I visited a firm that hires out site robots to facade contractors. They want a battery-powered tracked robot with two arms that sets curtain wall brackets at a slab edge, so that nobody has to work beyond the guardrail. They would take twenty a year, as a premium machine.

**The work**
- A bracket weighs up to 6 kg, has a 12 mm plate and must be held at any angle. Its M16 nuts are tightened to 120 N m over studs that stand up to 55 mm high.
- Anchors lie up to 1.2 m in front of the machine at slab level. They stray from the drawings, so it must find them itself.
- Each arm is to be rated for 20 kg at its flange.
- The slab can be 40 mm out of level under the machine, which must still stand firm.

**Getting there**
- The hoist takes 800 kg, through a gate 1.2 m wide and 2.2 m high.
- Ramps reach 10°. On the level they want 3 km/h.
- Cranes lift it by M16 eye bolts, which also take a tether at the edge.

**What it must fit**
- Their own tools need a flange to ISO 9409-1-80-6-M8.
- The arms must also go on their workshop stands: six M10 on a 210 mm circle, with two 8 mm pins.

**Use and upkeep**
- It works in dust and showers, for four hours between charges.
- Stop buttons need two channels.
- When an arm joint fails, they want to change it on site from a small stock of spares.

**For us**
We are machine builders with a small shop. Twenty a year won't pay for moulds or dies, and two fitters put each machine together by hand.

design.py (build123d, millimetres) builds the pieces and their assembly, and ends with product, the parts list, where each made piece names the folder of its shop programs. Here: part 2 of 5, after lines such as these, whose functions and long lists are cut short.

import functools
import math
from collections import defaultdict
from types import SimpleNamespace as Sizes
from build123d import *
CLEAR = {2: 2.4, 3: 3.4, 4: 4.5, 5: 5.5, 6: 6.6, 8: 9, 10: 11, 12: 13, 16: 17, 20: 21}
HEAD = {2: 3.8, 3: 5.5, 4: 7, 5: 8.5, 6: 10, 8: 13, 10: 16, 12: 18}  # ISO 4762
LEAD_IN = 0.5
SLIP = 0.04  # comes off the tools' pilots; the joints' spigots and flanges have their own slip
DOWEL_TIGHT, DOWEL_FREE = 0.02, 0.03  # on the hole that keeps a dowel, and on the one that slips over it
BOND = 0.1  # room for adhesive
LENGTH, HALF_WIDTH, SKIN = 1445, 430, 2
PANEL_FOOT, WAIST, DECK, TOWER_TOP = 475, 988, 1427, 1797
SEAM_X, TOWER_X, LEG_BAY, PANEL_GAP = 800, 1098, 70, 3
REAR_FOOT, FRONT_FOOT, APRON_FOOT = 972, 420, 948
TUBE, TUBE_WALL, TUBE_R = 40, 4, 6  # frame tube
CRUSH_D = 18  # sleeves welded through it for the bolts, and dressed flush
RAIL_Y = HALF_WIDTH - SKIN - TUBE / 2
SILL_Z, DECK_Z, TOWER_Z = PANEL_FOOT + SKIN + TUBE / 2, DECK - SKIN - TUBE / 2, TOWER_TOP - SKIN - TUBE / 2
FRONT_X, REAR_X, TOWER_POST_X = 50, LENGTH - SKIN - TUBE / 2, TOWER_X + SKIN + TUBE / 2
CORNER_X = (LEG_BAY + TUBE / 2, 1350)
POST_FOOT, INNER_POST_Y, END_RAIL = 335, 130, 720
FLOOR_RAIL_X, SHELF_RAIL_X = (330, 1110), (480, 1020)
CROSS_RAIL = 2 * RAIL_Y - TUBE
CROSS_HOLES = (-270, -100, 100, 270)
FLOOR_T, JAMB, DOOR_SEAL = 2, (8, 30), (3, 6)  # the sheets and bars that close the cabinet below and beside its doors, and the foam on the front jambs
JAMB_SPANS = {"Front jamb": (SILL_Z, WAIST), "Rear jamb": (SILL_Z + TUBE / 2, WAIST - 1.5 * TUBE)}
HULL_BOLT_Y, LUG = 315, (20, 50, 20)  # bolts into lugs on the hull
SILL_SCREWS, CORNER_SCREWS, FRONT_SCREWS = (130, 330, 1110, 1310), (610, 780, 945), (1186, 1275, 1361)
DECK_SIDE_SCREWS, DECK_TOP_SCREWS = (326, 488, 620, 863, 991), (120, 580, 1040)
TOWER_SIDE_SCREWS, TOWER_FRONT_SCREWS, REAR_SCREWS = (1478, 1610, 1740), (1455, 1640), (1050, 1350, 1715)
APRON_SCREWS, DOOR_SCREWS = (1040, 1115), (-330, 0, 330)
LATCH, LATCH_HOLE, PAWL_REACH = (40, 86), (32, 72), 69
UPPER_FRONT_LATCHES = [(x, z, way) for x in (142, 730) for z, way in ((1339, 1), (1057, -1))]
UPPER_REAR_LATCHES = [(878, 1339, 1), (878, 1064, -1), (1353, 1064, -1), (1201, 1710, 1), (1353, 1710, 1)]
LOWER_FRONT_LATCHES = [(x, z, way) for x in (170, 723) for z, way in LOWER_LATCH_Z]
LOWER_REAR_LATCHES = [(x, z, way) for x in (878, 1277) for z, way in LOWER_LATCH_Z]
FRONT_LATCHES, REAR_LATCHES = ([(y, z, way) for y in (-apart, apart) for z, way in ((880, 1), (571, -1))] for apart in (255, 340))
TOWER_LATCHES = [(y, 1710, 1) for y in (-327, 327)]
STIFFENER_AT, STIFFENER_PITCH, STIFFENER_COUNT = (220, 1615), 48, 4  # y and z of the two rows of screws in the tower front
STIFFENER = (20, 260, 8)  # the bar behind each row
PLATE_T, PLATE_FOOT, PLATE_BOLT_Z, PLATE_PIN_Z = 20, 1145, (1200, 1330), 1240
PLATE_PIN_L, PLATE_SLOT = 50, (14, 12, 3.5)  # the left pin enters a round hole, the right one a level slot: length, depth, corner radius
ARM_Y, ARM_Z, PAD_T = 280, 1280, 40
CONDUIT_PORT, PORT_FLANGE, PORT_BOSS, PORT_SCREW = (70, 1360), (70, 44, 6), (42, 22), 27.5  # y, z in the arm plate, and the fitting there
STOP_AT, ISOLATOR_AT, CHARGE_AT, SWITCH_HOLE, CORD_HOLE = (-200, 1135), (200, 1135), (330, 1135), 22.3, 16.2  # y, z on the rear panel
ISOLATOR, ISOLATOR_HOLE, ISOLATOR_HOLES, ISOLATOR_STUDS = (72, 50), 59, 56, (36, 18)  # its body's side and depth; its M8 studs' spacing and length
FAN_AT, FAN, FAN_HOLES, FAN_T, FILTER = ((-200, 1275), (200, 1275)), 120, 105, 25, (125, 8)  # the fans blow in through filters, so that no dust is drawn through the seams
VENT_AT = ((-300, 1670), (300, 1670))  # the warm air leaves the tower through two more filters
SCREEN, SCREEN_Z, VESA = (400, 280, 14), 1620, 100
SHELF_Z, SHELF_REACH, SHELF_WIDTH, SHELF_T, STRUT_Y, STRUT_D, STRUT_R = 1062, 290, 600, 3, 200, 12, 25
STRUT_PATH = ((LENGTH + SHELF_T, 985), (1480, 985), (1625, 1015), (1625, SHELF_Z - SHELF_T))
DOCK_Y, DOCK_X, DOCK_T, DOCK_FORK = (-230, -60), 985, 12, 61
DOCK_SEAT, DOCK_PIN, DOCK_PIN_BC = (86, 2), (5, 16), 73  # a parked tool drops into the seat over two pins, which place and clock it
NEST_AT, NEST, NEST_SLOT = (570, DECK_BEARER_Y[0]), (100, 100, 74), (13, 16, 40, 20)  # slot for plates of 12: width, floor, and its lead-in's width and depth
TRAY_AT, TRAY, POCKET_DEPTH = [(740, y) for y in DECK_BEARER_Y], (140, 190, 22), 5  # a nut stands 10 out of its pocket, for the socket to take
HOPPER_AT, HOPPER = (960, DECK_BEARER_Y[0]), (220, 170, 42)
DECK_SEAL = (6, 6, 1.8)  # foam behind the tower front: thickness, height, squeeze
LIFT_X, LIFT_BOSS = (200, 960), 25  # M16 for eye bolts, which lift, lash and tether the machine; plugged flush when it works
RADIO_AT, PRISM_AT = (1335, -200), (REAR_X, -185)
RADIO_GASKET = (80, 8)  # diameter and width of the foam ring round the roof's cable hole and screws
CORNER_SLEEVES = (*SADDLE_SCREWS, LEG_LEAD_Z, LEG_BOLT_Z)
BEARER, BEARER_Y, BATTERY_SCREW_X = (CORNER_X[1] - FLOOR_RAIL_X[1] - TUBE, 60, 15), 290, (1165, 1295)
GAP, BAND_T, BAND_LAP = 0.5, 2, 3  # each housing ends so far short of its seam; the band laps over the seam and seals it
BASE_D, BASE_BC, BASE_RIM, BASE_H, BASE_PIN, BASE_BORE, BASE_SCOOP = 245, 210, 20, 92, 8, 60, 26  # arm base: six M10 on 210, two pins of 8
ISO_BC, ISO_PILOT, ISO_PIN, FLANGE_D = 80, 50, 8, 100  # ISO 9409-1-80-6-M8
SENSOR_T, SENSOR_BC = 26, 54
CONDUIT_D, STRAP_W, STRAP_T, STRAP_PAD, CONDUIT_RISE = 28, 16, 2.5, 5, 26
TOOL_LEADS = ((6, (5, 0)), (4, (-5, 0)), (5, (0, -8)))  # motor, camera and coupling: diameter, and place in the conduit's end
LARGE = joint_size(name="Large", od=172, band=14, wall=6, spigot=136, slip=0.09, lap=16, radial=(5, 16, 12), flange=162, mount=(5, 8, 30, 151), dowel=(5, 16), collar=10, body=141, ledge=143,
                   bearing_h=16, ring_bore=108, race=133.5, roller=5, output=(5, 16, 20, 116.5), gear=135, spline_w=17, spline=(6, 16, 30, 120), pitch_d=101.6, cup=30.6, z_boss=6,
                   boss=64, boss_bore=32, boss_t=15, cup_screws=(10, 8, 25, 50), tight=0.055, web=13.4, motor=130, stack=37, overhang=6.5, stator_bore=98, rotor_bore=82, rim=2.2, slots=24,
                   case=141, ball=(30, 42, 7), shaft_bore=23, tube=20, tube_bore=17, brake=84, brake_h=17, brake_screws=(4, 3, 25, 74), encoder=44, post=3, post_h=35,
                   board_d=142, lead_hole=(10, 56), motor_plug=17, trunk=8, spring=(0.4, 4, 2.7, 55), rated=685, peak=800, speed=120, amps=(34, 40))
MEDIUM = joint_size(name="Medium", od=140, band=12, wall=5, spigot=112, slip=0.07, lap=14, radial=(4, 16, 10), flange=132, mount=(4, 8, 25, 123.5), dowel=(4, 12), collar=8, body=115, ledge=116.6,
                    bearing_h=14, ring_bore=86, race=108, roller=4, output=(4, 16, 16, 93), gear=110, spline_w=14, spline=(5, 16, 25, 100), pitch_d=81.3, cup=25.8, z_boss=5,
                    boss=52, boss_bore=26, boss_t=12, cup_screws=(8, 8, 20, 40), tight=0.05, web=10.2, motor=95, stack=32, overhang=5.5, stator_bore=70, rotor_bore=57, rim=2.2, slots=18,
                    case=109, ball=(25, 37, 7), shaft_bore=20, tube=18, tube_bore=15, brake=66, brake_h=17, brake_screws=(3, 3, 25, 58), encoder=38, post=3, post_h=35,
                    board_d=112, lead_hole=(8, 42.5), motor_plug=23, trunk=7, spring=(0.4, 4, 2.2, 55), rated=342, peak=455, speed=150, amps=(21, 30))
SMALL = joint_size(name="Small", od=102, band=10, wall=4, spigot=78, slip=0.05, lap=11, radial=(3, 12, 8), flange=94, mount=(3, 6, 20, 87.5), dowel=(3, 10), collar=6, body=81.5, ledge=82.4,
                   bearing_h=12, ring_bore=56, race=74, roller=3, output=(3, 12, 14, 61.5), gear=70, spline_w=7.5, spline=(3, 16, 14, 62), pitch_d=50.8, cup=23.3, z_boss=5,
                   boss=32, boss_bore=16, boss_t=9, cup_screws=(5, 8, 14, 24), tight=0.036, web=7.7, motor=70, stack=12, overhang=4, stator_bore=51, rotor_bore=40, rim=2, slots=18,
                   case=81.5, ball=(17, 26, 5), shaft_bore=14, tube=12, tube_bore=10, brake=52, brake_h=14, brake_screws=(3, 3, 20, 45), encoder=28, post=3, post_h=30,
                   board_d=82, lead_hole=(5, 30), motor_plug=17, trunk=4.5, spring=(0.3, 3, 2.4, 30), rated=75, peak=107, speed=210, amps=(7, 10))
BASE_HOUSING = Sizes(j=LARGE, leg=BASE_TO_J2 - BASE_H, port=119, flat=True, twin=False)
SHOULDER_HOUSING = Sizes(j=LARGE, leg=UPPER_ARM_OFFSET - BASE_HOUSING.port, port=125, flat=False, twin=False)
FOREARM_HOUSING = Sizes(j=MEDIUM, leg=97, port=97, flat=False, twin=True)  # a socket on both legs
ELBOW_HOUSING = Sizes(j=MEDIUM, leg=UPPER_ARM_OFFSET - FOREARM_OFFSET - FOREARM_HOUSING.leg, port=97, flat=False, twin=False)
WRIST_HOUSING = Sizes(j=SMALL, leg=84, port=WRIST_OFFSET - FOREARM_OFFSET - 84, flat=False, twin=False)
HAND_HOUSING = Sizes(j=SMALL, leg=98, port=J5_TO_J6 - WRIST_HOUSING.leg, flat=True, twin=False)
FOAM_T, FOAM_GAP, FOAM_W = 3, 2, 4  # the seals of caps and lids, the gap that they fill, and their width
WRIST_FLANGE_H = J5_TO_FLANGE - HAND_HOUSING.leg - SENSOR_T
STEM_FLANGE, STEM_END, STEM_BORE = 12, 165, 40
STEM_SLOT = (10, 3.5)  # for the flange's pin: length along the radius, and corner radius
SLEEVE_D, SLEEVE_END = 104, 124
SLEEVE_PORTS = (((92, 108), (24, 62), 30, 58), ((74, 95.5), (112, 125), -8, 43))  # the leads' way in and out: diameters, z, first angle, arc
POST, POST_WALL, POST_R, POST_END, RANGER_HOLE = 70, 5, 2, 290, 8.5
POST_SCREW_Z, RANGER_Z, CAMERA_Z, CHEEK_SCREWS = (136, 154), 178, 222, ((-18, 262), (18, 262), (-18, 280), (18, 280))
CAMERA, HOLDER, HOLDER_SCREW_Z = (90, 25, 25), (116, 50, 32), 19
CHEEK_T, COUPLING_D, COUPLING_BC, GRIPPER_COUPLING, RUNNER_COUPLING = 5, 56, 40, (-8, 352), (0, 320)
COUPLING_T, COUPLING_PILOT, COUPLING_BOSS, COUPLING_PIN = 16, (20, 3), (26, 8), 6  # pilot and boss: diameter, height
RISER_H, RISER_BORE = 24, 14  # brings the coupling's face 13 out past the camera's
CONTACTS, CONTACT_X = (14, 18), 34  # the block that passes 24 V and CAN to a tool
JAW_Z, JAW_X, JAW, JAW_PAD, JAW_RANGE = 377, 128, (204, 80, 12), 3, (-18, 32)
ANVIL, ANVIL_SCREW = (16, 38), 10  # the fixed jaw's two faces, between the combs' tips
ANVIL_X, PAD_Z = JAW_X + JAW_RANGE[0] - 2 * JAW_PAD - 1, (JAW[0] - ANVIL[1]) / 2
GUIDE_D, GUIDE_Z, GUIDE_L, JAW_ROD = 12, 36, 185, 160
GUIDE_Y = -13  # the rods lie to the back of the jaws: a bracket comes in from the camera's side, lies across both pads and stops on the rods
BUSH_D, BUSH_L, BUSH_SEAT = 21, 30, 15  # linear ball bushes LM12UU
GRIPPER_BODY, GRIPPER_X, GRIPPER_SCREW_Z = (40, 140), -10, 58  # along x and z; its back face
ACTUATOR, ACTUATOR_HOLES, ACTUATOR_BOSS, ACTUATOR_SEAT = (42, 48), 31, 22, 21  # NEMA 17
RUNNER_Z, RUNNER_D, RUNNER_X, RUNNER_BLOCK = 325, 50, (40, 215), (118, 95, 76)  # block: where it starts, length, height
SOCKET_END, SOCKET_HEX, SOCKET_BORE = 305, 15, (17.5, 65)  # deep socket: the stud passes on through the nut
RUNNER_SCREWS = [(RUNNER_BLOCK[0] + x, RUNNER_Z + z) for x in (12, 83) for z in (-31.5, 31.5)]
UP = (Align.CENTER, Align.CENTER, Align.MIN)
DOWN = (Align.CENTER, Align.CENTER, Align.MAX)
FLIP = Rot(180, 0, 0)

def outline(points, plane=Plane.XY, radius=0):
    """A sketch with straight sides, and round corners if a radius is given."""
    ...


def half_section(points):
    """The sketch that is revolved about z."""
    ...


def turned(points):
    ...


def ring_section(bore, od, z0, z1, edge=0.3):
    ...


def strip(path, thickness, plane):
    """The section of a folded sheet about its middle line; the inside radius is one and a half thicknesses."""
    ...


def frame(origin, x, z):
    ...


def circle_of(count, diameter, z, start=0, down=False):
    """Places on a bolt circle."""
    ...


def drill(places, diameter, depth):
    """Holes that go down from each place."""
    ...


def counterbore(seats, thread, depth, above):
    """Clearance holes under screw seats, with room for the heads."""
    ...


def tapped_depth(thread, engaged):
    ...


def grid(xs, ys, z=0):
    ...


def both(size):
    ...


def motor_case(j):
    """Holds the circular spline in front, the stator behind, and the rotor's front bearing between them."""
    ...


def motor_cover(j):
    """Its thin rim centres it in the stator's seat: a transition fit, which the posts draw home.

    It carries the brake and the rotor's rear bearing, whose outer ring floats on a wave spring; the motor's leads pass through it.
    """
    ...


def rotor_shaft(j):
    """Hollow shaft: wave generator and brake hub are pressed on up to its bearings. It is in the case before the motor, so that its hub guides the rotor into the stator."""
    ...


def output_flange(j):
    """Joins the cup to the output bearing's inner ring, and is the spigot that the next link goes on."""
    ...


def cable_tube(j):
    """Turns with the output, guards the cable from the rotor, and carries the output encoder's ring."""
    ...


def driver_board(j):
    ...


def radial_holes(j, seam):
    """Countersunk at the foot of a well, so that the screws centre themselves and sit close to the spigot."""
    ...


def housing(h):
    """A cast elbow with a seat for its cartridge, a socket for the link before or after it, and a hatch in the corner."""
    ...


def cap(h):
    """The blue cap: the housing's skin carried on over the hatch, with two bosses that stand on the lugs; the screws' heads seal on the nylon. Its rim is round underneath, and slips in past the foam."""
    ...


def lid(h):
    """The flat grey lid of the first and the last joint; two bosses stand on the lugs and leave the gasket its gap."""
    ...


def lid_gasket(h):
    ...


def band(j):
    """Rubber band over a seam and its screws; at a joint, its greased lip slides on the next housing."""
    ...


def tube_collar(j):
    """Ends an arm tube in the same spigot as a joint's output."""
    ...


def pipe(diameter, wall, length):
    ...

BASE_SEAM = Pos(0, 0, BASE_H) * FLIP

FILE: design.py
def arm_base_section():
    j, top = LARGE, BASE_H - GAP
    return [(j.spigot, top, 0.8), (j.od - 4, top), (j.od - 4, top - j.band), (j.od, top - j.band), (j.od, 68), (184, 54), (208, 38), (BASE_D, BASE_RIM), (BASE_D, 0, 1),
            (180, 0, 1), (180, 14), (150, 40), (j.spigot - 8, BASE_H - j.lap - 8), (j.spigot - 8, BASE_H - j.lap), (j.spigot, BASE_H - j.lap)]


def base_pins(z, down=False):
    return circle_of(2, BASE_BC, z, 30, down)


def make_arm_base():
    """The flared foot, with a scoop for each of its six screws."""
    with BuildPart() as base:
        revolve(half_section(arm_base_section()), Axis.Z)
        drill(circle_of(6, BASE_BC, BASE_RIM), CLEAR[10], BASE_RIM)
        drill(circle_of(6, BASE_BC, BASE_H), BASE_SCOOP, BASE_H - BASE_RIM)
        drill(base_pins(0, True), BASE_PIN + DOWEL_FREE, 13)
        radial_holes(LARGE, BASE_SEAM)
    return base.part


def base_pad_section():
    return ring_section(BASE_BORE, BASE_D, 0, PAD_T, 1)


def make_base_pad():
    """Two pins in each face place the arm's base on it, and it on the arm plate."""
    with BuildPart() as pad:
        revolve(half_section(base_pad_section()), Axis.Z)
        drill(circle_of(6, BASE_BC, PAD_T), CLEAR[10], PAD_T)
        drill(base_pins(PAD_T) + base_pins(0, True), BASE_PIN - DOWEL_TIGHT, 13)
    return pad.part


def wrist_flange_section():
    j, web = SMALL, WRIST_FLANGE_H - 8
    return [(j.spigot, GAP, 0.8), (j.od - 4, GAP), (j.od - 4, GAP + j.band), (FLANGE_D, GAP + j.band), (FLANGE_D, WRIST_FLANGE_H, 0.3), (30 - SLIP, WRIST_FLANGE_H),
            (30 - SLIP, WRIST_FLANGE_H + 2, LEAD_IN), (20, WRIST_FLANGE_H + 2), (20, web), (j.spigot - 8, web), (j.spigot - 8, j.lap), (j.spigot, j.lap)]


def make_wrist_flange():
    """Goes on the last joint's output and carries the force sensor."""
    with BuildPart() as flange:
        revolve(half_section(wrist_flange_section()), Axis.Z)
        drill(circle_of(6, SENSOR_BC, WRIST_FLANGE_H), CLEAR[5], 8)
        radial_holes(SMALL, Pos())
    return flange.part


def make_force_sensor():
    """Its outer face, z = 0, is the tool flange: ISO 9409-1-80-6-M8."""
    with BuildPart() as sensor:
        revolve(half_section([(ISO_PILOT, 0, LEAD_IN), (FLANGE_D, 0, 0.8), (FLANGE_D, -SENSOR_T, 0.3), (30, -SENSOR_T, 0.3), (30, 3 - SENSOR_T), (0, 3 - SENSOR_T), (0, -6),
                              (ISO_PILOT, -6)]), Axis.Z)
        drill(circle_of(6, ISO_BC, 0), 8, 12)
        drill(circle_of(1, ISO_BC, 0, 30), ISO_PIN, 9)
        drill(circle_of(6, SENSOR_BC, -SENSOR_T, down=True), 5, 10)
    return sensor.part


def strap(diameter):
    """Hook-and-loop strap round a limb, with the pad for a conduit clip toward +x."""
    with BuildPart() as part:
        Cylinder(diameter / 2 + STRAP_T, STRAP_W)
        with Locations((diameter / 2, 0)):
            Box(2 * STRAP_PAD, 24, STRAP_W - 2)
        Cylinder(diameter / 2, STRAP_W, mode=Mode.SUBTRACT)
    return part.part


def make_conduit_clip():
    """The conduit runs through it along z; it swivels on its foot, toward -x."""
    with BuildPart() as clip:
        Cylinder(CONDUIT_D / 2 + 5, STRAP_W)
        with Locations(Rot(0, -90, 0)):
            Cylinder(6, CONDUIT_RISE - STRAP_PAD, align=UP)
        Cylinder(CONDUIT_D / 2 + 1, STRAP_W, mode=Mode.SUBTRACT)
    return clip.part


def make_conduit_end():
    """The last clip is an end fitting: it locks into the conduit's corrugations, which takes any pull to the strap, and its insert seals round the three leads. Its claws are left out"""
    outside, end = CONDUIT_D + 10, STRAP_W + 5
    with BuildPart() as fitting:
        revolve(half_section([(0, -STRAP_W / 2), (outside, -STRAP_W / 2, 1), (outside, STRAP_W, 1), (CONDUIT_D + 4, STRAP_W), (CONDUIT_D + 4, end, 1), (0, end)]), Axis.Z)
        with Locations(Rot(0, -90, 0)):
            Cylinder(6, CONDUIT_RISE - STRAP_PAD, align=UP)
        drill([Pos(0, 0, STRAP_W)], CONDUIT_D + 1, 2 * STRAP_W)
        for diameter, spot in TOOL_LEADS:
            drill([Pos(*spot, end)], diameter + 0.3, end)
    return fitting.part


# ================================================================ tools
STEM_D = POST - 2 * POST_WALL - 0.4


def tool_stem_section():
    return [(STEM_BORE, STEM_END, LEAD_IN), (STEM_D, STEM_END, 1), (STEM_D, STEM_FLANGE), (FLANGE_D, STEM_FLANGE, 0.3), (FLANGE_D, 0, 0.5), (ISO_PILOT - SLIP, 0),
            (ISO_PILOT - SLIP, -4, LEAD_IN), (STEM_BORE, -4, LEAD_IN)]


def post_screws(x):
    return [place * Rot(0, 90, 0) for z in POST_SCREW_Z for place in circle_of(4, 2 * x, z)]


def stem_slot(less=0):
    """The pilot centres the stem, so the pin only clocks it, between the flanks of this slot."""
    with BuildSketch() as slot:
        with Locations(*circle_of(1, ISO_BC, 0, 30)):
            RectangleRounded(STEM_SLOT[0] - 2 * less, ISO_PIN + DOWEL_FREE - 2 * less, STEM_SLOT[1] - less)
    return slot.sketch


def make_tool_stem():
    """Runs from the flange through the orange sleeve into the post"""
    with BuildPart() as stem:
        revolve(half_section(tool_stem_section()), Axis.Z)
        drill(circle_of(6, ISO_BC, STEM_FLANGE), CLEAR[8], STEM_FLANGE)
        extrude(stem_slot(), STEM_FLANGE, dir=(0, 0, 1), mode=Mode.SUBTRACT)
        drill(post_screws(POST / 2), 6, POST / 2)
    return stem.part


def make_tool_sleeve():
    """Hides the tool's leads. The flange's screw heads centre and clock its foot, and the post holds it down."""
    with BuildPart() as sleeve:
        revolve(half_section([(FLANGE_D - 4, STEM_FLANGE + 6), (ISO_BC, STEM_FLANGE + 6), (ISO_BC, STEM_FLANGE), (SLEEVE_D, STEM_FLANGE, 1), (SLEEVE_D, SLEEVE_END, 2), (STEM_D + 0.6, SLEEVE_END), (STEM_D + 0.6, SLEEVE_END - 4),
                              (FLANGE_D - 4, SLEEVE_END - 4, 3)]), Axis.Z)
        drill(circle_of(6, ISO_BC, STEM_FLANGE + 6), HEAD[8] + 0.6, 6)
        for diameters, heights, start, arc in SLEEVE_PORTS:
            revolve(Rot(0, 0, start) * half_section(ring_section(*diameters, *heights, 1)), Axis.Z, arc, mode=Mode.SUBTRACT)
    return sleeve.part


def on_side(x, z, y):
    """A place on a tool's face toward -y or +y, looking out."""
    return frame((x, y, z), (1, 0, 0), (0, math.copysign(1, y), 0))


def make_tool_post():
    half = POST / 2
    with BuildPart() as post:
        extrude(box_section(POST, POST_WALL, POST_R), POST_END - SLEEVE_END, dir=(0, 0, 1))
        down = Pos(0, 0, -SLEEVE_END)
        drill([down * place for place in post_screws(half)], CLEAR[6], POST_WALL)
        drill([down * on_side(x, z, y) for x, z in CHEEK_SCREWS for y in both(half)], 5, POST_WALL)
        drill([down * on_side(0, CAMERA_Z + z, -half) for z in both(HOLDER_SCREW_Z)], 4, POST_WALL)
        drill([down * on_side(x, RANGER_Z, -half) for x in both(19)], 3, POST_WALL)
        drill([down * on_side(0, RANGER_Z, -half)], RANGER_HOLE, POST_WALL)
    return post.part


def make_camera_holder():
    """Its back lies on z = 0."""
    with BuildPart() as holder:
        with BuildSketch():
            RectangleRounded(*HOLDER[:2], 5)
        extrude(amount=HOLDER[2])
        chamfer(holder.edges().group_by(Axis.Z)[-1], 1.5)
        with BuildSketch(Plane.XY.offset(HOLDER[2])):
            RectangleRounded(CAMERA[0] + 0.8, CAMERA[1] + 0.8, 8)
        extrude(amount=-CAMERA[2], mode=Mode.SUBTRACT)
        counterbore(grid([0], both(HOLDER_SCREW_Z), 7), 4, 7, HOLDER[2])
        counterbore([place * FLIP for place in grid(both(22.5), [0], 3.5)], 3, 4, 3.5)
        drill([Pos(HOLDER[0] / 2, 0, HOLDER[2] - CAMERA[2] / 2) * Rot(0, 90, 0)], 11, HOLDER[0])  # for the plug
    return holder.part


def make_depth_camera():
    with BuildPart() as camera:
        with BuildSketch():
            RectangleRounded(*CAMERA[:2], 8)
        extrude(amount=CAMERA[2])
        drill(grid((-32, -14, 18, 33), [0], CAMERA[2]), 10, 1.5)
        drill([place * FLIP for place in grid(both(22.5), [0])], 3, 6)
    return camera.part


def make_range_sensor():
    with BuildPart() as sensor:
        with BuildSketch():
            RectangleRounded(48, 32, 4)
        extrude(amount=3)
        revolve(half_section([(0, 3), (30, 3), (30, 18, 1), (22, 18), (20, 15), (0, 15)]), Axis.Z)
        drill(grid(both(19), [0], 3), CLEAR[3], 3)
    return sensor.part


def coupling_screws(z):
    return circle_of(4, COUPLING_BC, z, 45)


def coupling_pins(z):
    return circle_of(2, COUPLING_BC, z, 90)


def coupling_riser_section():
    pilot, deep = COUPLING_PILOT
    return [(pilot, RISER_H, 0.3), (COUPLING_D, RISER_H, 0.5), (COUPLING_D, 0, 0.5), (pilot - 0.1, 0), (pilot - 0.1, -deep, LEAD_IN), (RISER_BORE, -deep), (RISER_BORE, RISER_H - deep - 1),
            (pilot, RISER_H - deep - 1)]


def make_coupling_riser():
    with BuildPart() as riser:
        revolve(half_section(coupling_riser_section()), Axis.Z)
        drill(coupling_screws(RISER_H), CLEAR[4], RISER_H)
    return riser.part


def pin_hole(diameter, depth):
    """The room for a locating pin, below z = 0, with its lead-in."""
    return turned([(0, 0), (diameter + 2, 0), (diameter, -1), (diameter, -depth), (0, -depth)])


def make_tool_coupling():
    """The master plate by which the arm takes up a parked tool: its motor spreads balls out of the boss, and stays locked without power. Balls and spring pins are left out"""
    (pilot, deep), (boss, tall) = COUPLING_PILOT, COUPLING_BOSS
    with BuildPart() as plate:
        revolve(half_section([(0, -deep), (pilot - 0.1, -deep, LEAD_IN), (pilot - 0.1, 0), (COUPLING_D, 0, 0.5), (COUPLING_D, COUPLING_T, 1), (boss, COUPLING_T), (boss, COUPLING_T + tall, 2),
                              (0, COUPLING_T + tall)]), Axis.Z)
        with Locations((CONTACT_X, 0, COUPLING_T)):
            Box(CONTACTS[0] + 2, CONTACTS[1], COUPLING_T - 2, align=DOWN)
        counterbore(coupling_screws(11.5), 4, 12, 6)
        add([place * pin_hole(COUPLING_PIN, 8) for place in coupling_pins(COUPLING_T)], mode=Mode.SUBTRACT)
    return plate.part


def cheek(points, screws, coupling):
    """A side plate of a tool's head, flat in the tool's x and z."""
    with BuildPart() as plate:
        extrude(outline(points, radius=3), CHEEK_T, dir=(0, 0, 1))
        drill([Pos(x, z, CHEEK_T) for x, z in (*CHEEK_SCREWS, *screws)], CLEAR[5], CHEEK_T)
        drill([Pos(coupling) * place for place in coupling_screws(CHEEK_T)], 4, CHEEK_T)
        drill([Pos(*coupling, CHEEK_T)], COUPLING_PILOT[0], CHEEK_T)
    return plate.part


GRIPPER_SCREWS = [(GRIPPER_X + x, JAW_Z + z) for x in (8, 32) for z in both(GRIPPER_SCREW_Z)]
ANVIL_SCREWS = [(ANVIL_X - ANVIL[0] / 2, JAW_Z + z + dz) for z in both(PAD_Z) for dz in both(ANVIL_SCREW)]


def make_gripper_comb():
    """A side of the fixed jaw: two notched arms, whose ends hold the anvils."""
    tip, top, foot, arm = ANVIL_X, JAW_Z - JAW[0] / 2, JAW_Z + JAW[0] / 2, ANVIL[1]
    upper = [(42, 252), (42, top + 20), (54, top + 20), (54, top), (72, top), (72, top + 20), (84, top + 20), (84, top), (tip, top), (tip, top + arm), (44, top + arm)]
    lower = [(44, foot - arm), (tip, foot - arm), (tip, foot), (84, foot), (84, foot - 20), (72, foot - 20), (72, foot), (36, foot), (36, foot - 20), (24, foot - 20), (24, foot), (-42, foot),
             (-42, foot - 22), (-24, foot - 22), (-24, 400), (-42, 385), (-42, 252)]
    return cheek(upper + lower, GRIPPER_SCREWS + ANVIL_SCREWS, GRIPPER_COUPLING)


def make_gripper_anvil():
    """Ties the two combs' tips together and carries a pad; its face is z = 0."""
    with BuildPart() as anvil:
        Box(POST, ANVIL[1], ANVIL[0], align=DOWN)
        drill([frame((way * POST / 2, y, -ANVIL[0] / 2), (0, 1, 0), (way, 0, 0)) for y in both(ANVIL_SCREW) for way in (1, -1)], 5, 14)
    return anvil.part


def along_jaw(x, y, z):
    return frame((x, y, JAW_Z + z), (0, 1, 0), (1, 0, 0))


def guide_places(z):
    return grid([GUIDE_Y], both(GUIDE_Z), z)


def actuator_screws(z):
    return grid([GUIDE_Y + y for y in both(ACTUATOR_HOLES / 2)], both(ACTUATOR_HOLES / 2), z)


def make_gripper_body():
    """Carries the actuator, and a ball bush in each face for each rod; its z is the jaw's travel."""
    thick, tall = GRIPPER_BODY
    with BuildPart() as body:
        Box(POST, tall, thick, align=UP)
        drill([Pos(GUIDE_Y, 0, thick)], ACTUATOR_BOSS + 0.5, thick)
        drill(guide_places(thick), GUIDE_D + 2, thick)
        drill(guide_places(thick) + [place * FLIP for place in guide_places(0)], BUSH_D + BOND / 2, BUSH_SEAT)
        counterbore(actuator_screws(ACTUATOR_SEAT), 3, ACTUATOR_SEAT, thick - ACTUATOR_SEAT)
        drill([frame((way * POST / 2, z - JAW_Z, x - GRIPPER_X), (0, 1, 0), (way, 0, 0)) for x, z in GRIPPER_SCREWS for way in (1, -1)], 5, 14)
    return body.part


def jaw_screws():
    return grid([GUIDE_Y], (-GUIDE_Z, 0, GUIDE_Z), JAW[2])


def make_gripper_jaw():
    with BuildPart() as jaw:
        with BuildSketch():
            RectangleRounded(JAW[1], JAW[0], 6)
        extrude(amount=JAW[2])
        drill(jaw_screws(), CLEAR[6], JAW[2])
    return jaw.part


def make_jaw_pad():
    with BuildPart() as pad:
        with BuildSketch():
            RectangleRounded(JAW[1], ANVIL[1], 6)
        extrude(amount=JAW_PAD)
    return pad.part


def make_guide_rod():
    with BuildPart() as rod:
        revolve(half_section([(0, 0), (GUIDE_D - 0.02, 0, LEAD_IN), (GUIDE_D - 0.02, -GUIDE_L, 1), (0, -GUIDE_L)]), Axis.Z)
        drill([Pos()], 6, 17)
    return rod.part


def make_guide_bush():
    """Its balls are left out"""
    return turned(ring_section(GUIDE_D + 0.02, BUSH_D, 0, BUSH_L, LEAD_IN))


def make_jaw_actuator():
    with BuildPart() as case:
        with BuildSketch():
            Rectangle(ACTUATOR[0], ACTUATOR[0])
            chamfer(vertices(), 4)
        extrude(amount=-ACTUATOR[1])
        Cylinder(ACTUATOR_BOSS / 2, 38, align=UP)
        drill([Pos(0, 0, 38)], 10.1, 80)
        drill(grid(both(ACTUATOR_HOLES / 2), both(ACTUATOR_HOLES / 2)), 3, 6)
    return case.part


def make_jaw_actuator_rod():
    with BuildPart() as rod:
        Cylinder(5, JAW_ROD, align=DOWN)
        drill([Pos()], 6, 17)
    return rod.part


def make_runner_cheek():
    end, low = RUNNER_BLOCK[0] + RUNNER_BLOCK[1], RUNNER_Z + RUNNER_BLOCK[2] / 2
    return cheek([(35, 252), (35, RUNNER_Z - 22), (RUNNER_BLOCK[0], RUNNER_Z - 22), (RUNNER_BLOCK[0], RUNNER_Z - 39), (end, RUNNER_Z - 39), (end, low + 1), (-35, low + 1), (-35, 252)],
                 RUNNER_SCREWS, RUNNER_COUPLING)


def runner_set_screws(y):
    return [frame((0, y, z), (1, 0, 0), (0, 1, 0)) for z in (30, 65)]


def make_runner_block():
    """Holds the nut runner by two set screws; its z is the spindle."""
    start, length, tall = RUNNER_BLOCK
    with BuildPart() as block:
        Box(POST, tall, length, align=UP)
        drill([Pos(0, 0, length)], RUNNER_D + 0.1, length)
        drill(runner_set_screws(tall / 2), 8, tall / 2)
        drill([frame((way * POST / 2, z - RUNNER_Z, x - start), (0, 1, 0), (way, 0, 0)) for x, z in RUNNER_SCREWS for way in (1, -1)], 5, 14)
    return block.part


def make_nut_runner():
    """Pulse tool with its motor standing off to one side."""
    with BuildPart() as case:
        revolve(half_section([(0, RUNNER_X[0]), (RUNNER_D, RUNNER_X[0], 5), (RUNNER_D, RUNNER_X[1], 3), (20.1, RUNNER_X[1]), (20.1, RUNNER_X[1] - 30), (0, RUNNER_X[1] - 30)]), Axis.Z)
        with BuildSketch(frame((0, 0, 85), (1, 0, 0), (0, -1, 0))):
            RectangleRounded(40, 56, 15)
        extrude(amount=115)
        fillet(case.edges().group_by(Axis.Y)[0], 8)
    return case.part


def make_runner_spindle():
    """Half-inch square with a deep magnetic socket for M16 nuts, drawn as one"""
    end = RUNNER_X[1]
    with BuildPart() as spindle:
        revolve(half_section([(0, end - 29.5), (20, end - 29.5), (20, end + 8), (30, end + 8, 1), (30, end + 22), (35, end + 26), (35, SOCKET_END, 1), (0, SOCKET_END)]), Axis.Z)
        with BuildSketch(Plane.XY.offset(SOCKET_END)):
            RegularPolygon(12.15, 6, major_radius=False)
        extrude(amount=-SOCKET_HEX, mode=Mode.SUBTRACT)
        drill([Pos(0, 0, SOCKET_END)], *SOCKET_BORE)
    return spindle.part


# ================================================================ the arms' pieces in their sizes
def make_large_motor_case():
    return motor_case(LARGE)


def make_large_motor_cover():
    return motor_cover(LARGE)


def make_large_rotor_shaft():
    return rotor_shaft(LARGE)


def make_large_output_flange():
    return output_flange(LARGE)


def make_large_cable_tube():
    return cable_tube(LARGE)


def make_large_driver_board():
    return driver_board(LARGE)


def make_large_tube_collar():
    return tube_collar(LARGE)


def make_large_band():
    return band(LARGE)


def make_medium_motor_case():
    return motor_case(MEDIUM)


def make_medium_motor_cover():
    return motor_cover(MEDIUM)


def make_medium_rotor_shaft():
    return rotor_shaft(MEDIUM)


def make_medium_output_flange():
    return output_flange(MEDIUM)


def make_medium_cable_tube():
    return cable_tube(MEDIUM)


def make_medium_driver_board():
    return driver_board(MEDIUM)


def make_medium_tube_collar():
    return tube_collar(MEDIUM)


def make_medium_band():
    return band(MEDIUM)


def make_small_motor_case():
    return motor_case(SMALL)


def make_small_motor_cover():
    return motor_cover(SMALL)


def make_small_rotor_shaft():
    return rotor_shaft(SMALL)


def make_small_output_flange():
    return output_flange(SMALL)


def make_small_cable_tube():
    return cable_tube(SMALL)


def make_small_driver_board():
    return driver_board(SMALL)


def make_small_tube_collar():
    return tube_collar(SMALL)


def make_small_band():
    return band(SMALL)


def make_base_housing():
    return housing(BASE_HOUSING)


def make_shoulder_housing():
    return housing(SHOULDER_HOUSING)


def make_elbow_housing():
    return housing(ELBOW_HOUSING)


def make_forearm_housing():
    return housing(FOREARM_HOUSING)


def make_wrist_housing():
    return housing(WRIST_HOUSING)


def make_hand_housing():
    return housing(HAND_HOUSING)


def make_shoulder_cap():
    return cap(SHOULDER_HOUSING)


def make_elbow_cap():
    return cap(ELBOW_HOUSING)


def make_wrist_cap():
    return cap(WRIST_HOUSING)


def make_base_lid():
    return lid(BASE_HOUSING)


def make_base_lid_gasket():
    return lid_gasket(BASE_HOUSING)


def make_hand_lid():
    return lid(HAND_HOUSING)


def make_hand_lid_gasket():
    return lid_gasket(HAND_HOUSING)


# ================================================================ frame of welded tube
def box_section(size, wall, radius):
    with BuildSketch() as sketch:
        RectangleRounded(size, size, radius)
        if radius > wall:
            RectangleRounded(size - 2 * wall, size - 2 * wall, radius - wall, mode=Mode.SUBTRACT)
        else:
            Rectangle(size - 2 * wall, size - 2 * wall, mode=Mode.SUBTRACT)
    return sketch.sketch


HALF = TUBE / 2

# Where each member starts and ends along the product's x, y or z
SPANS = {"Sill": (CORNER_X[0] + HALF, CORNER_X[1] - HALF), "Waist rail": (FRONT_X - HALF, REAR_X + HALF), "Deck rail": (FRONT_X - HALF, REAR_X - HALF),
         "Tower rail": (TOWER_POST_X - HALF, REAR_X + HALF), "Stringer": (FRONT_X + HALF, SHELF_RAIL_X[0] - HALF), "Deck bearer": (SHELF_RAIL_X[0] + HALF, TOWER_POST_X - HALF),
         "Cross rail": both(CROSS_RAIL / 2), "Floor rail": both(CROSS_RAIL / 2), "End rail": both(END_RAIL / 2),
         "Corner post": (POST_FOOT, WAIST - HALF), "Lower post": (SILL_Z + HALF, WAIST - HALF), "Front post": (WAIST + HALF, DECK_Z - HALF),
         "Upper post": (WAIST + HALF, DECK_Z - HALF), "Rear post": (WAIST + HALF, TOWER_Z - HALF), "Tower post": (DECK_Z + HALF, TOWER_Z - HALF)}
OUT, SIDES, THROUGH = (0,), (90, 270), (0, 180)  # faces of a tube, in degrees from its x


def member(name, *rows):
    """A length of frame tube along z. Each row of holes is: faces, places along the product's axis, diameter."""
    start, end = SPANS[name]
    with BuildPart() as tube:
        extrude(box_section(TUBE, TUBE_WALL, TUBE_R), end - start, dir=(0, 0, 1))
        for faces, places, diameter in rows:
            drill([Rot(0, 0, face) * Pos(HALF, 0, at - start) * Rot(0, 90, 0) for face in faces for at in places], diameter, TUBE_WALL + 1)
    return tube.part


def make_crush_sleeve():
    return pipe(CRUSH_D, (CRUSH_D - CLEAR[10]) / 2, TUBE)


def make_battery_bearer():
    """Lies between the floor rail and the rear cross rail, flush with their tops."""
    with BuildPart() as bearer:
        Box(*BEARER, align=(Align.MIN, Align.CENTER, Align.MAX))
        drill(grid([x - FLOOR_RAIL_X[1] - HALF for x in BATTERY_SCREW_X], [0]), 8, BEARER[2])
    return bearer.part


def jamb(name):
    """Flat bar that closes the slot between a corner post and a door."""
    start, end = JAMB_SPANS[name]
    with BuildPart() as bar:
        Box(*JAMB, end - start, align=UP)
    return bar.part


def make_front_jamb():
    return jamb("Front jamb")


def make_rear_jamb():
    return jamb("Rear jamb")


def make_sill():
    return member("Sill", (OUT, SILL_SCREWS, 4))


def make_waist_rail():
    return member("Waist rail")


def make_deck_rail():
    return member("Deck rail", (OUT, DECK_SIDE_SCREWS, 4), (SIDES, DECK_TOP_SCREWS, 4), (SIDES, LIFT_X, LIFT_BOSS))


def make_deck_bearer():
    return member("Deck bearer", (OUT, sorted({x for x, _ in FITTING_HOLES}), 4))


def make_lifting_boss():
    return pipe(LIFT_BOSS, (LIFT_BOSS - 16) / 2, TUBE)


def make_tower_rail():
    return member("Tower rail")


def make_stringer():
    return member("Stringer")


def make_cross_rail():
    return member("Cross rail", ((0, 90), CROSS_HOLES, 4))


def make_floor_rail():
    return member("Floor rail", (OUT, CROSS_HOLES[1:3], 4), (THROUGH, both(HULL_BOLT_Y), CRUSH_D))


def make_end_rail():
    return member("End rail", ((270,), DOOR_SCREWS, 4))


def make_corner_post():
    return member("Corner post", (OUT, CORNER_SCREWS, 4), (SIDES, CORNER_SLEEVES, CRUSH_D))


def make_lower_post():
    return member("Lower post")


def make_front_post():
    return member("Front post", (OUT, FRONT_SCREWS, 4), (SIDES, PLATE_BOLT_Z, CRUSH_D), (SIDES, APRON_SCREWS, 4), (SIDES, [PLATE_PIN_Z], BASE_PIN - DOWEL_TIGHT))


def make_upper_post():
    return member("Upper post")


def make_rear_post():
    return member("Rear post", (SIDES, REAR_SCREWS, 4))


def make_tower_post():
    return member("Tower post", (OUT, TOWER_SIDE_SCREWS, 4), (SIDES, TOWER_FRONT_SCREWS, 4))


# ================================================================ panels, drawn flat in the product's (x, z), (y, z) or (x, y)
SEAM = PANEL_GAP / 2
SIDE_TOP = DECK - SKIN
UPPER_FRONT_HOLES = [(FRONT_X, z) for z in FRONT_SCREWS] + [(x, DECK_Z) for x in DECK_SIDE_SCREWS if x < SEAM_X]
UPPER_REAR_HOLES = [(TOWER_POST_X, z) for z in TOWER_SIDE_SCREWS] + [(x, DECK_Z) for x in DECK_SIDE_SCREWS if x > SEAM_X]
LOWER_FRONT_HOLES = [(CORNER_X[0], z) for z in CORNER_SCREWS] + [(x, SILL_Z) for x in SILL_SCREWS if x < SEAM_X]
LOWER_REAR_HOLES = [(CORNER_X[1], z) for z in CORNER_SCREWS] + [(x, SILL_Z) for x in SILL_SCREWS if x > SEAM_X]
FRONT_DOOR_HOLES = [(y, SILL_Z) for y in DOOR_SCREWS]
REAR_DOOR_HOLES = [(y, z) for y in CROSS_HOLES[1:3] for z in (SILL_Z, WAIST - TUBE)]
APRON_HOLES = [(y, z) for y in both(RAIL_Y) for z in APRON_SCREWS]
TOWER_FRONT_HOLES = [(y, z) for y in both(RAIL_Y) for z in TOWER_FRONT_SCREWS]
STIFFENER_SCREWS = [STIFFENER_PITCH * (k - (STIFFENER_COUNT - 1) / 2) for k in range(STIFFENER_COUNT)]
STIFFENER_HOLES = [(y, STIFFENER_AT[1] + z) for y in both(STIFFENER_AT[0]) for z in STIFFENER_SCREWS]
REAR_HOLES = [(y, z) for y in both(RAIL_Y) for z in REAR_SCREWS]
DECK_HOLES = [(x, y) for x in DECK_TOP_SCREWS for y in both(RAIL_Y)] + [(TOWER_POST_X, y) for y in CROSS_HOLES]
LIFT_HOLES = [(x, y) for x in LIFT_X for y in both(RAIL_Y)]
TOWER_CAP_HOLES = [(REAR_X, y) for y in CROSS_HOLES[2:]] + [(TOWER_POST_X, CROSS_HOLES[3])]
DOCK_HOLES = [(TOWER_POST_X, y) for y in CROSS_HOLES[:3]]
PRISM_HOLES = [(REAR_X, y) for y in CROSS_HOLES[:2]]
SHELF_HOLES = [(y, z) for y in CROSS_HOLES for z in (WAIST, WAIST + TUBE)]
SCREEN_HOLES = [(y, SCREEN_Z + z) for y in both(VESA / 2) for z in both(VESA / 2)]
FAN_SCREWS, VENT_SCREWS = ([(y + dy, z + dz) for y, z in spots for dy in both(FAN_HOLES / 2) for dz in both(FAN_HOLES / 2)] for spots in (FAN_AT, VENT_AT))
ISOLATOR_SCREWS = [(ISOLATOR_AT[0] + dy, ISOLATOR_AT[1] + dz) for dy in both(ISOLATOR_HOLES / 2) for dz in both(ISOLATOR_HOLES / 2)]
PLATE_BOLTS = [(y, z) for y in (*both(RAIL_Y), *both(INNER_POST_Y)) for z in PLATE_BOLT_Z]
PLATE_PINS = [(y, PLATE_PIN_Z) for y in both(RAIL_Y)]
FITTING_SCREW = 22  # the deck's fittings have a screw so far to each side of their middle
FITTING_HOLES = [(x + dx, y) for x, y in (NEST_AT, *TRAY_AT, HOPPER_AT) for dx in both(FITTING_SCREW)]
RADIO_HOLES = [(RADIO_AT[0] + dx, RADIO_AT[1]) for dx in both(FITTING_SCREW)]


def rectangle(x0, y0, x1, y1):
    return [(x0, y0), (x1, y0), (x1, y1), (x0, y1)]


def panel(points, latches=(), holes=(), thickness=SKIN):
    """A flat sheet with its latch cut-outs; holes is a list of places and their diameter."""
    with BuildPart() as sheet:
        with BuildSketch():
            add(outline(points, radius=2))
            if latches:
                with Locations(*[latch[:2] for latch in latches]):
                    RectangleRounded(*LATCH_HOLE, 3, mode=Mode.SUBTRACT)
            for places, diameter in holes:
                with Locations(*places):
                    Circle(diameter / 2, mode=Mode.SUBTRACT)
        extrude(amount=thickness, dir=(0, 0, 1))
    return sheet.part


def make_cabinet_floor():
    """Stitch welded under sills and rails and sealed along its edge. It is bedded on the hull's top in sealant, so that its hatches open only into the hull"""
    front, posts, rear, wide, narrow = CORNER_X[0] + HALF + 0.3, CORNER_X[1] - HALF - 0.3, CORNER_X[1] + 4, RAIL_Y + 4, CROSS_RAIL / 2 - 0.3
    points = [(front, -wide), (posts, -wide), (posts, -narrow), (rear, -narrow), (rear, narrow), (posts, narrow), (posts, wide), (front, wide)]
    with BuildPart() as floor:
        add(panel(points, holes=[([(x, y) for x in FLOOR_RAIL_X for y in both(HULL_BOLT_Y)], CLEAR[10])], thickness=FLOOR_T))
        extrude(hatches(0), FLOOR_T, dir=(0, 0, 1), mode=Mode.SUBTRACT)
    return floor.part


def make_soffit():
    """Closes the rear overhang from below; its edges run 1 in under the tubes' round corners"""
    return panel(rectangle(CORNER_X[1] - 4, -CROSS_RAIL / 2 - 1, REAR_X - HALF + 1, CROSS_RAIL / 2 + 1), thickness=FLOOR_T)


def make_upper_front_panel():
    return panel(rectangle(0, WAIST + SEAM, SEAM_X - SEAM, SIDE_TOP), UPPER_FRONT_LATCHES, [(UPPER_FRONT_HOLES, CLEAR[4])])


def make_upper_rear_panel():
    step = CORNER_X[1] + HALF + PANEL_GAP
    points = [(SEAM_X + SEAM, WAIST + SEAM), (step, WAIST + SEAM), (step, REAR_FOOT), (LENGTH, REAR_FOOT), (LENGTH, TOWER_TOP - SKIN), (TOWER_X + PANEL_GAP, TOWER_TOP - SKIN), (TOWER_X + PANEL_GAP, SIDE_TOP),
              (SEAM_X + SEAM, SIDE_TOP)]
    return panel(points, UPPER_REAR_LATCHES, [(UPPER_REAR_HOLES, CLEAR[4])])


def make_lower_front_panel():
    return panel(rectangle(LEG_BAY, PANEL_FOOT, SEAM_X - SEAM, WAIST - SEAM), LOWER_FRONT_LATCHES, [(LOWER_FRONT_HOLES, CLEAR[4])])


def make_lower_rear_panel():
    return panel(rectangle(SEAM_X + SEAM, PANEL_FOOT, CORNER_X[1] + HALF, WAIST - SEAM), LOWER_REAR_LATCHES, [(LOWER_REAR_HOLES, CLEAR[4])])


def make_apron():
    edge, notch = HALF_WIDTH - SKIN - 0.5, END_RAIL / 2 + 4
    points = [(-notch, APRON_FOOT + SEAM), (notch, APRON_FOOT + SEAM), (notch, REAR_FOOT), (edge, REAR_FOOT), (edge, PLATE_FOOT - 1), (-edge, PLATE_FOOT - 1), (-edge, REAR_FOOT), (-notch, REAR_FOOT)]
    return panel(points, holes=[(APRON_HOLES, CLEAR[4])])


DOOR_X, DOOR_Y = FRONT_X - HALF - SKIN / 2, END_RAIL / 2 + 4
DOOR_PATH = [(LEG_BAY - 3, -DOOR_Y - 13), (LEG_BAY - 3, -DOOR_Y), (DOOR_X, -DOOR_Y), (DOOR_X, DOOR_Y), (LEG_BAY - 3, DOOR_Y), (LEG_BAY - 3, DOOR_Y + 13)]


def make_front_door():
    """Its folded edges line the bays of the front legs."""
    with BuildPart() as door:
        extrude(strip(DOOR_PATH, SKIN, Plane.XY.offset(FRONT_FOOT)), APRON_FOOT - SEAM - FRONT_FOOT, dir=(0, 0, 1))
        with BuildSketch(Plane.YZ.offset(DOOR_X)):
            with Locations(*[latch[:2] for latch in FRONT_LATCHES]):
                RectangleRounded(*LATCH_HOLE, 3)
            with Locations(*FRONT_DOOR_HOLES):
                Circle(CLEAR[4] / 2)
        extrude(amount=SKIN, both=True, mode=Mode.SUBTRACT)
    return door.part


DOOR_SEAL_L = APRON_FOOT - PANEL_GAP - SILL_Z


def make_door_seal():
    """Foam tape on a front jamb; the door's folded edge squeezes it by a third."""
    with BuildPart() as tape:
        Box(*DOOR_SEAL, DOOR_SEAL_L, align=(Align.MAX, Align.CENTER, Align.MIN))
    return tape.part


def make_rear_door():
    return panel(rectangle(-CROSS_RAIL / 2 + 4, PANEL_FOOT, CROSS_RAIL / 2 - 4, WAIST - HALF - 1), REAR_LATCHES, [(REAR_DOOR_HOLES, CLEAR[4])])


def make_tower_front():
    return panel(rectangle(-HALF_WIDTH, DECK + 0.5, HALF_WIDTH, TOWER_TOP - SKIN), TOWER_LATCHES, [(TOWER_FRONT_HOLES + STIFFENER_HOLES, CLEAR[4])])


def make_tower_stiffener():
    with BuildPart() as bar:
        Box(*STIFFENER, align=DOWN)
        drill(grid([0], STIFFENER_SCREWS), 4, STIFFENER[2])
    return bar.part


def make_rear_panel():
    """Carries the screen, the stop button, the isolator, the charging socket, the fans and the vents"""
    edge = HALF_WIDTH - SKIN - 0.5
    holes = [(REAR_HOLES + SCREEN_HOLES + FAN_SCREWS + VENT_SCREWS + SHELF_HOLES + ISOLATOR_SCREWS, CLEAR[4]), ([STOP_AT, CHARGE_AT], SWITCH_HOLE), ([ISOLATOR_AT], ISOLATOR_HOLE),
             ([(0, SCREEN_Z), (0, ISOLATOR_AT[1])], CORD_HOLE)]
    with BuildPart() as sheet:
        add(panel(rectangle(-edge, REAR_FOOT, edge, TOWER_TOP - SKIN), holes=holes))
        with BuildSketch():
            for y, z in FAN_AT + VENT_AT:
                for row in range(-4, 5):
                    with Locations((y, z + 11 * row)):
                        SlotOverall(round(2 * math.sqrt(56**2 - (11 * row) ** 2)), 7)
        extrude(amount=SKIN, mode=Mode.SUBTRACT)
    return sheet.part


def make_deck():
    """It runs on under the tower front, and its tongue is screwed to the rail between the tower's posts."""
    end, tongue, half = TOWER_X + SKIN / 2, TOWER_POST_X + HALF, CROSS_RAIL / 2 - 2
    points = [(0, -HALF_WIDTH), (end, -HALF_WIDTH), (end, -half), (tongue, -half), (tongue, half), (end, half), (end, HALF_WIDTH), (0, HALF_WIDTH)]
    return panel(points, holes=[(DECK_HOLES + FITTING_HOLES, CLEAR[4]), (LIFT_HOLES, CLEAR[16])])


def make_deck_seal():
    with BuildPart() as tape:
        Box(DECK_SEAL[0], CROSS_RAIL, DECK_SEAL[1], align=(Align.MIN, Align.CENTER, Align.MIN))
    return tape.part


def make_tower_cap():
    holes = [(TOWER_CAP_HOLES + DOCK_HOLES + PRISM_HOLES + RADIO_HOLES, CLEAR[4]), ([RADIO_AT], CORD_HOLE)]
    return panel(rectangle(TOWER_X, -HALF_WIDTH, LENGTH, HALF_WIDTH), holes=holes)


def under_bases(places):
    """Places of an arm's base, as the arm plate has them for both arms."""
    return [(y + p.position.Y, ARM_Z + p.position.X) for y in both(ARM_Y) for p in places]


def make_arm_plate():
    """A hole and a slot place it on the frame's two pins, whatever their spacing and the temperature."""
    edge = HALF_WIDTH - SKIN - 0.5
    holes = [(PLATE_BOLTS, CLEAR[10]), (PLATE_PINS[:1], BASE_PIN + DOWEL_FREE), (under_bases(circle_of(6, BASE_BC, 0)), 10), (under_bases(base_pins(0)), BASE_PIN + DOWEL_FREE),
             (under_bases([Pos()]), BASE_BORE), ([(y, CONDUIT_PORT[1]) for y in both(CONDUIT_PORT[0])], CONDUIT_D + 4)]
    with BuildPart() as plate:
        add(panel(rectangle(-edge, PLATE_FOOT, edge, SIDE_TOP), holes=holes, thickness=PLATE_T))
        drill([Pos(y, CONDUIT_PORT[1], 0) * FLIP * place for y in both(CONDUIT_PORT[0]) for place in port_screws(0)], 5, tapped_depth(5, 10))
        with BuildSketch(Plane.XY.offset(PLATE_T)):
            with Locations(PLATE_PINS[1]):
                RectangleRounded(PLATE_SLOT[0], BASE_PIN + DOWEL_FREE, PLATE_SLOT[2])
        extrude(amount=-PLATE_SLOT[1], mode=Mode.SUBTRACT)
    return plate.part


def port_screws(z):
    return grid(both(PORT_SCREW), [0], z)


def make_conduit_flange():
    """Grips the conduit where it leaves the cabinet."""
    with BuildPart() as flange:
        with BuildSketch():
            RectangleRounded(*PORT_FLANGE[:2], 8)
        extrude(amount=PORT_FLANGE[2])
        revolve(half_section([(0, 0), (PORT_BOSS[0], 0), (PORT_BOSS[0], PORT_BOSS[1], 2), (0, PORT_BOSS[1])]), Axis.Z)
        drill([Pos(0, 0, PORT_BOSS[1])], CONDUIT_D + 1, PORT_BOSS[1])
        drill(port_screws(PORT_FLANGE[2]), CLEAR[5], PORT_FLANGE[2])
    return flange.part


def make_latch():
    """Flush lever latch, closed: its pawl, toward +y, lies behind a frame tube. Its spring clip and the pawl's grip screw are left out"""
    grip = SKIN + TUBE
    with BuildPart() as latch:
        with BuildSketch():
            RectangleRounded(*LATCH, 6)
        extrude(amount=3)
        with Locations((0, 10, 3)):
            Box(26, 52, 1.2, align=DOWN, mode=Mode.SUBTRACT)  # lever
        with Locations((0, -27, 3)):
            Box(26, 16, 2, align=DOWN, mode=Mode.SUBTRACT)  # trigger
        with BuildSketch():
            RectangleRounded(LATCH_HOLE[0] - 0.2, LATCH_HOLE[1] - 0.2, 3)
        extrude(amount=-SKIN - 1)
        extrude(outline([(-31, -SKIN), (34, -SKIN), (34, -grip), (PAWL_REACH, -grip), (PAWL_REACH, -grip - 5), (22, -grip - 5), (22, -20), (-22, -20)], Plane.YZ), 8, both=True)
    return latch.part


# ================================================================ fittings on the deck and the tower
def fitting_screws(z):
    return grid(both(FITTING_SCREW), [0], z)


def make_bracket_nest():
    """The red nest in which a bracket waits for the gripper."""
    (long, wide, tall), (slot, floor, mouth, lead) = NEST, NEST_SLOT
    half = [(slot / 2, floor), (slot / 2, tall - lead), (mouth / 2, tall - lead / 2), (mouth / 2, tall)]
    with BuildPart() as nest:
        with BuildSketch():
            RectangleRounded(long, wide, 4)
        extrude(amount=tall)
        with Locations((0, 0, 10)):
            Box(long - 16, wide - 16, tall, align=UP, mode=Mode.SUBTRACT)
        extrude(outline(half + [(-y, z) for y, z in reversed(half)], Plane.YZ), long / 2, both=True, mode=Mode.SUBTRACT)
        drill(fitting_screws(10), CLEAR[4], 10)
    return nest.part


def make_nut_tray():
    """Twelve pockets, each for one M16 nut."""
    long, wide, tall = TRAY
    with BuildPart() as tray:
        with BuildSketch():
            RectangleRounded(long, wide, 6)
        extrude(amount=tall)
        with BuildSketch(Plane.XY.offset(tall)):
            with GridLocations(44, 44, 3, 4):
                RegularPolygon(12.5, 6, major_radius=False)
        extrude(amount=-POCKET_DEPTH, mode=Mode.SUBTRACT)
        counterbore(fitting_screws(10), 4, 10, tall - 10)
    return tray.part


def make_bolt_hopper():
    """An open bin with a sloping lip, so that bolts can be drawn out toward the arms."""
    long, wide, tall = HOPPER
    with BuildPart() as hopper:
        extrude(outline([(20 - long / 2, 0), (long / 2, 0), (long / 2, tall), (-20, tall), (-long / 2, tall - 16)], Plane.XZ), wide / 2, both=True)
        extrude(outline([(24 - long / 2, 4), (long / 2 - 4, 4), (long / 2 - 4, tall), (-long / 2 - 8, tall)], Plane.XZ), wide / 2 - 4, both=True, mode=Mode.SUBTRACT)
        with Locations(*fitting_screws(0)):
            Cylinder(6, 10, align=UP)
        drill(fitting_screws(10), CLEAR[4], 10)
    return hopper.part


def dock_pins(z):
    return [Pos(DOCK_X, y, 0) * place for y in DOCK_Y for place in circle_of(2, DOCK_PIN_BC, z, 90)]


def make_tool_dock():
    """Two forks in which spare tools hang in front of the tower; each tool is lifted off its pins, by 6 to 12, before it is drawn forward."""
    front, back, near, far = DOCK_X - 45, TOWER_POST_X + HALF, CROSS_HOLES[0] - 22, CROSS_HOLES[2] + 22
    with BuildPart() as dock:
        with BuildSketch():
            add(outline([(front, near), (back, near), (back, far), (TOWER_X - 10, far), (TOWER_X - 40, 2), (front, 2)], radius=6))
            for y in DOCK_Y:
                with Locations((DOCK_X - 50, y)):
                    SlotCenterToCenter(100, DOCK_FORK, mode=Mode.SUBTRACT)
            with Locations(*DOCK_HOLES):
                Circle(CLEAR[4] / 2, mode=Mode.SUBTRACT)
        extrude(amount=DOCK_T, dir=(0, 0, 1))
        drill(grid([DOCK_X], DOCK_Y, DOCK_T), *DOCK_SEAT)
        drill(dock_pins(DOCK_T), DOCK_PIN[0] - DOWEL_TIGHT, DOCK_T)
    return dock.part


PARKED_TOP, PARKED_NECK, PARKED_FOOT, PARKED_LIFT = 10, -22, -30, 9


def parked_tool(points):
    """A tool under its coupling plate, which has a socket for the master's boss, two pointed pins and a pad of contacts, and below them two holes for the dock's pins."""
    boss, deep = COUPLING_BOSS
    with BuildPart() as tool:
        revolve(half_section([(0, PARKED_TOP - deep - 0.5), (boss + 0.1, PARKED_TOP - deep - 0.5), (boss + 0.1, PARKED_TOP, 1), (84, PARKED_TOP, 1), (84, 0), (DOCK_FORK - 3, 0),
                              (DOCK_FORK - 3, PARKED_NECK), (84, PARKED_NECK, 1), (84, PARKED_FOOT, 2), *points]), Axis.Z)
        add([place * turned([(0, 0), (COUPLING_PIN - 0.1, 0), (COUPLING_PIN - 0.1, 7, 1.5), (0, 7)]) for place in coupling_pins(PARKED_TOP)])
        add([place * pin_hole(DOCK_PIN[0] + 0.2, 7) for place in circle_of(2, DOCK_PIN_BC, 0, 90, down=True)], mode=Mode.SUBTRACT)
        with Locations((CONTACT_X, 0, PARKED_TOP)):
            Box(CONTACTS[0] - 4, CONTACTS[1] - 2, 0.5, align=DOWN, mode=Mode.SUBTRACT)
    return tool.part


def make_parked_gripper():
    """A small two-finger gripper, drawn as one body with its coupling plate"""
    with BuildPart() as tool:
        add(parked_tool([(72, PARKED_FOOT), (72, -72), (82, -72, 2), (82, -84, 2), (64, -84), (64, -150), (0, -150)]))
        with Locations((0, 0, -140)):
            Box(74, 120, 42, align=DOWN)
        with Locations(*grid([0], both(34), -182)):
            Box(30, 24, 66, align=DOWN)
    return tool.part


def make_parked_driver():
    """A straight nut driver, drawn as one body with its coupling plate"""
    return parked_tool([(50, PARKED_FOOT), (50, -55), (74, -58, 3), (74, -95), (58, -110), (50, -175, 4), (22, -175), (22, -200), (30, -203), (30, -245, 1), (0, -245)])


def make_radio():
    with BuildPart() as radio:
        with BuildSketch():
            RectangleRounded(120, 150, 12)
        extrude(amount=30)
        chamfer(radio.edges().group_by(Axis.Z)[-1], 9)
        with Locations(*grid((-42, 0, 42), [-40], 30)):
            Cone(5, 3, 22, align=UP)
        drill([place * FLIP for place in fitting_screws(0)], 4, 10)
        add(pipe(RADIO_GASKET[0] + 3, RADIO_GASKET[1] + 3, FOAM_GAP), mode=Mode.SUBTRACT)
    return radio.part


def make_radio_gasket():
    return pipe(*RADIO_GASKET, FOAM_T)


def make_prism():
    """Survey prism under its hood, on a flat foot."""
    with BuildPart() as prism:
        with BuildSketch():
            RectangleRounded(40, CROSS_HOLES[1] - CROSS_HOLES[0] + 24, 6)
        extrude(amount=6)
        Cylinder(11, 22, align=UP)
        with Locations((0, 0, 45)):
            Sphere(31)
        drill([frame((-31, 0, 45), (0, 1, 0), (-1, 0, 0))], 40, 12)
        drill(grid([0], [y - PRISM_AT[1] for _, y in PRISM_HOLES], 6), CLEAR[4], 6)
    return prism.part


SHELF_PATH = [(LENGTH + SHELF_T / 2, REAR_FOOT), (LENGTH + SHELF_T / 2, SHELF_Z - SHELF_T / 2), (LENGTH + SHELF_REACH, SHELF_Z - SHELF_T / 2), (LENGTH + SHELF_REACH, SHELF_Z + 20)]


def make_pendant_shelf():
    with BuildPart() as shelf:
        extrude(strip(SHELF_PATH, SHELF_T, Plane.XZ), SHELF_WIDTH / 2, both=True)
        drill([frame((LENGTH + SHELF_T, y, z), (0, 1, 0), (1, 0, 0)) for y, z in SHELF_HOLES], CLEAR[4], SHELF_T)
    return shelf.part


def make_shelf_strut():
    points = [Vector(x, 0, z) for x, z in STRUT_PATH]
    with BuildPart() as strut:
        with BuildLine() as middle:
            FilletPolyline(*points, radius=STRUT_R)
        with BuildSketch(Plane(points[0], z_dir=(1, 0, 0))):
            Circle(STRUT_D / 2)
        sweep(path=middle.line)
    return strut.part


def make_pendant():
    with BuildPart() as pendant:
        with BuildSketch():
            RectangleRounded(231, 300, 22)
        extrude(amount=40)
        chamfer(pendant.edges().group_by(Axis.Z)[-1], 6)
        with Locations((8, 0, 40)):
            Box(165, 245, 2, align=DOWN, mode=Mode.SUBTRACT)
        with Locations((-92, 105, 40)):
            Cylinder(14, 18, align=UP)  # its stop button
    return pendant.part


def make_screen():
    with BuildPart() as screen:
        with BuildSketch():
            RectangleRounded(*SCREEN[:2], 8)
        extrude(amount=SCREEN[2])
        with Locations((0, 0, SCREEN[2])):
            Box(SCREEN[0] - 30, SCREEN[1] - 30, 1, align=DOWN, mode=Mode.SUBTRACT)
        drill([place * FLIP for place in grid(both(VESA / 2), both(VESA / 2))], 4, 9)  # VESA 100
    return screen.part


def switch_body():
    """Collar and threaded barrel of a 22 mm panel device."""
    return [(0, -13), (22, -13), (22, 0), (29.5, 0), (29.5, 11, 1)]


def make_stop_button():
    return turned([*switch_body(), (18, 11), (18, 20), (40, 20, 1), (40, 31), (30, 39), (0, 39)])


def isolator_screws():
    return grid(both(ISOLATOR_HOLES / 2), both(ISOLATOR_HOLES / 2), -SKIN)
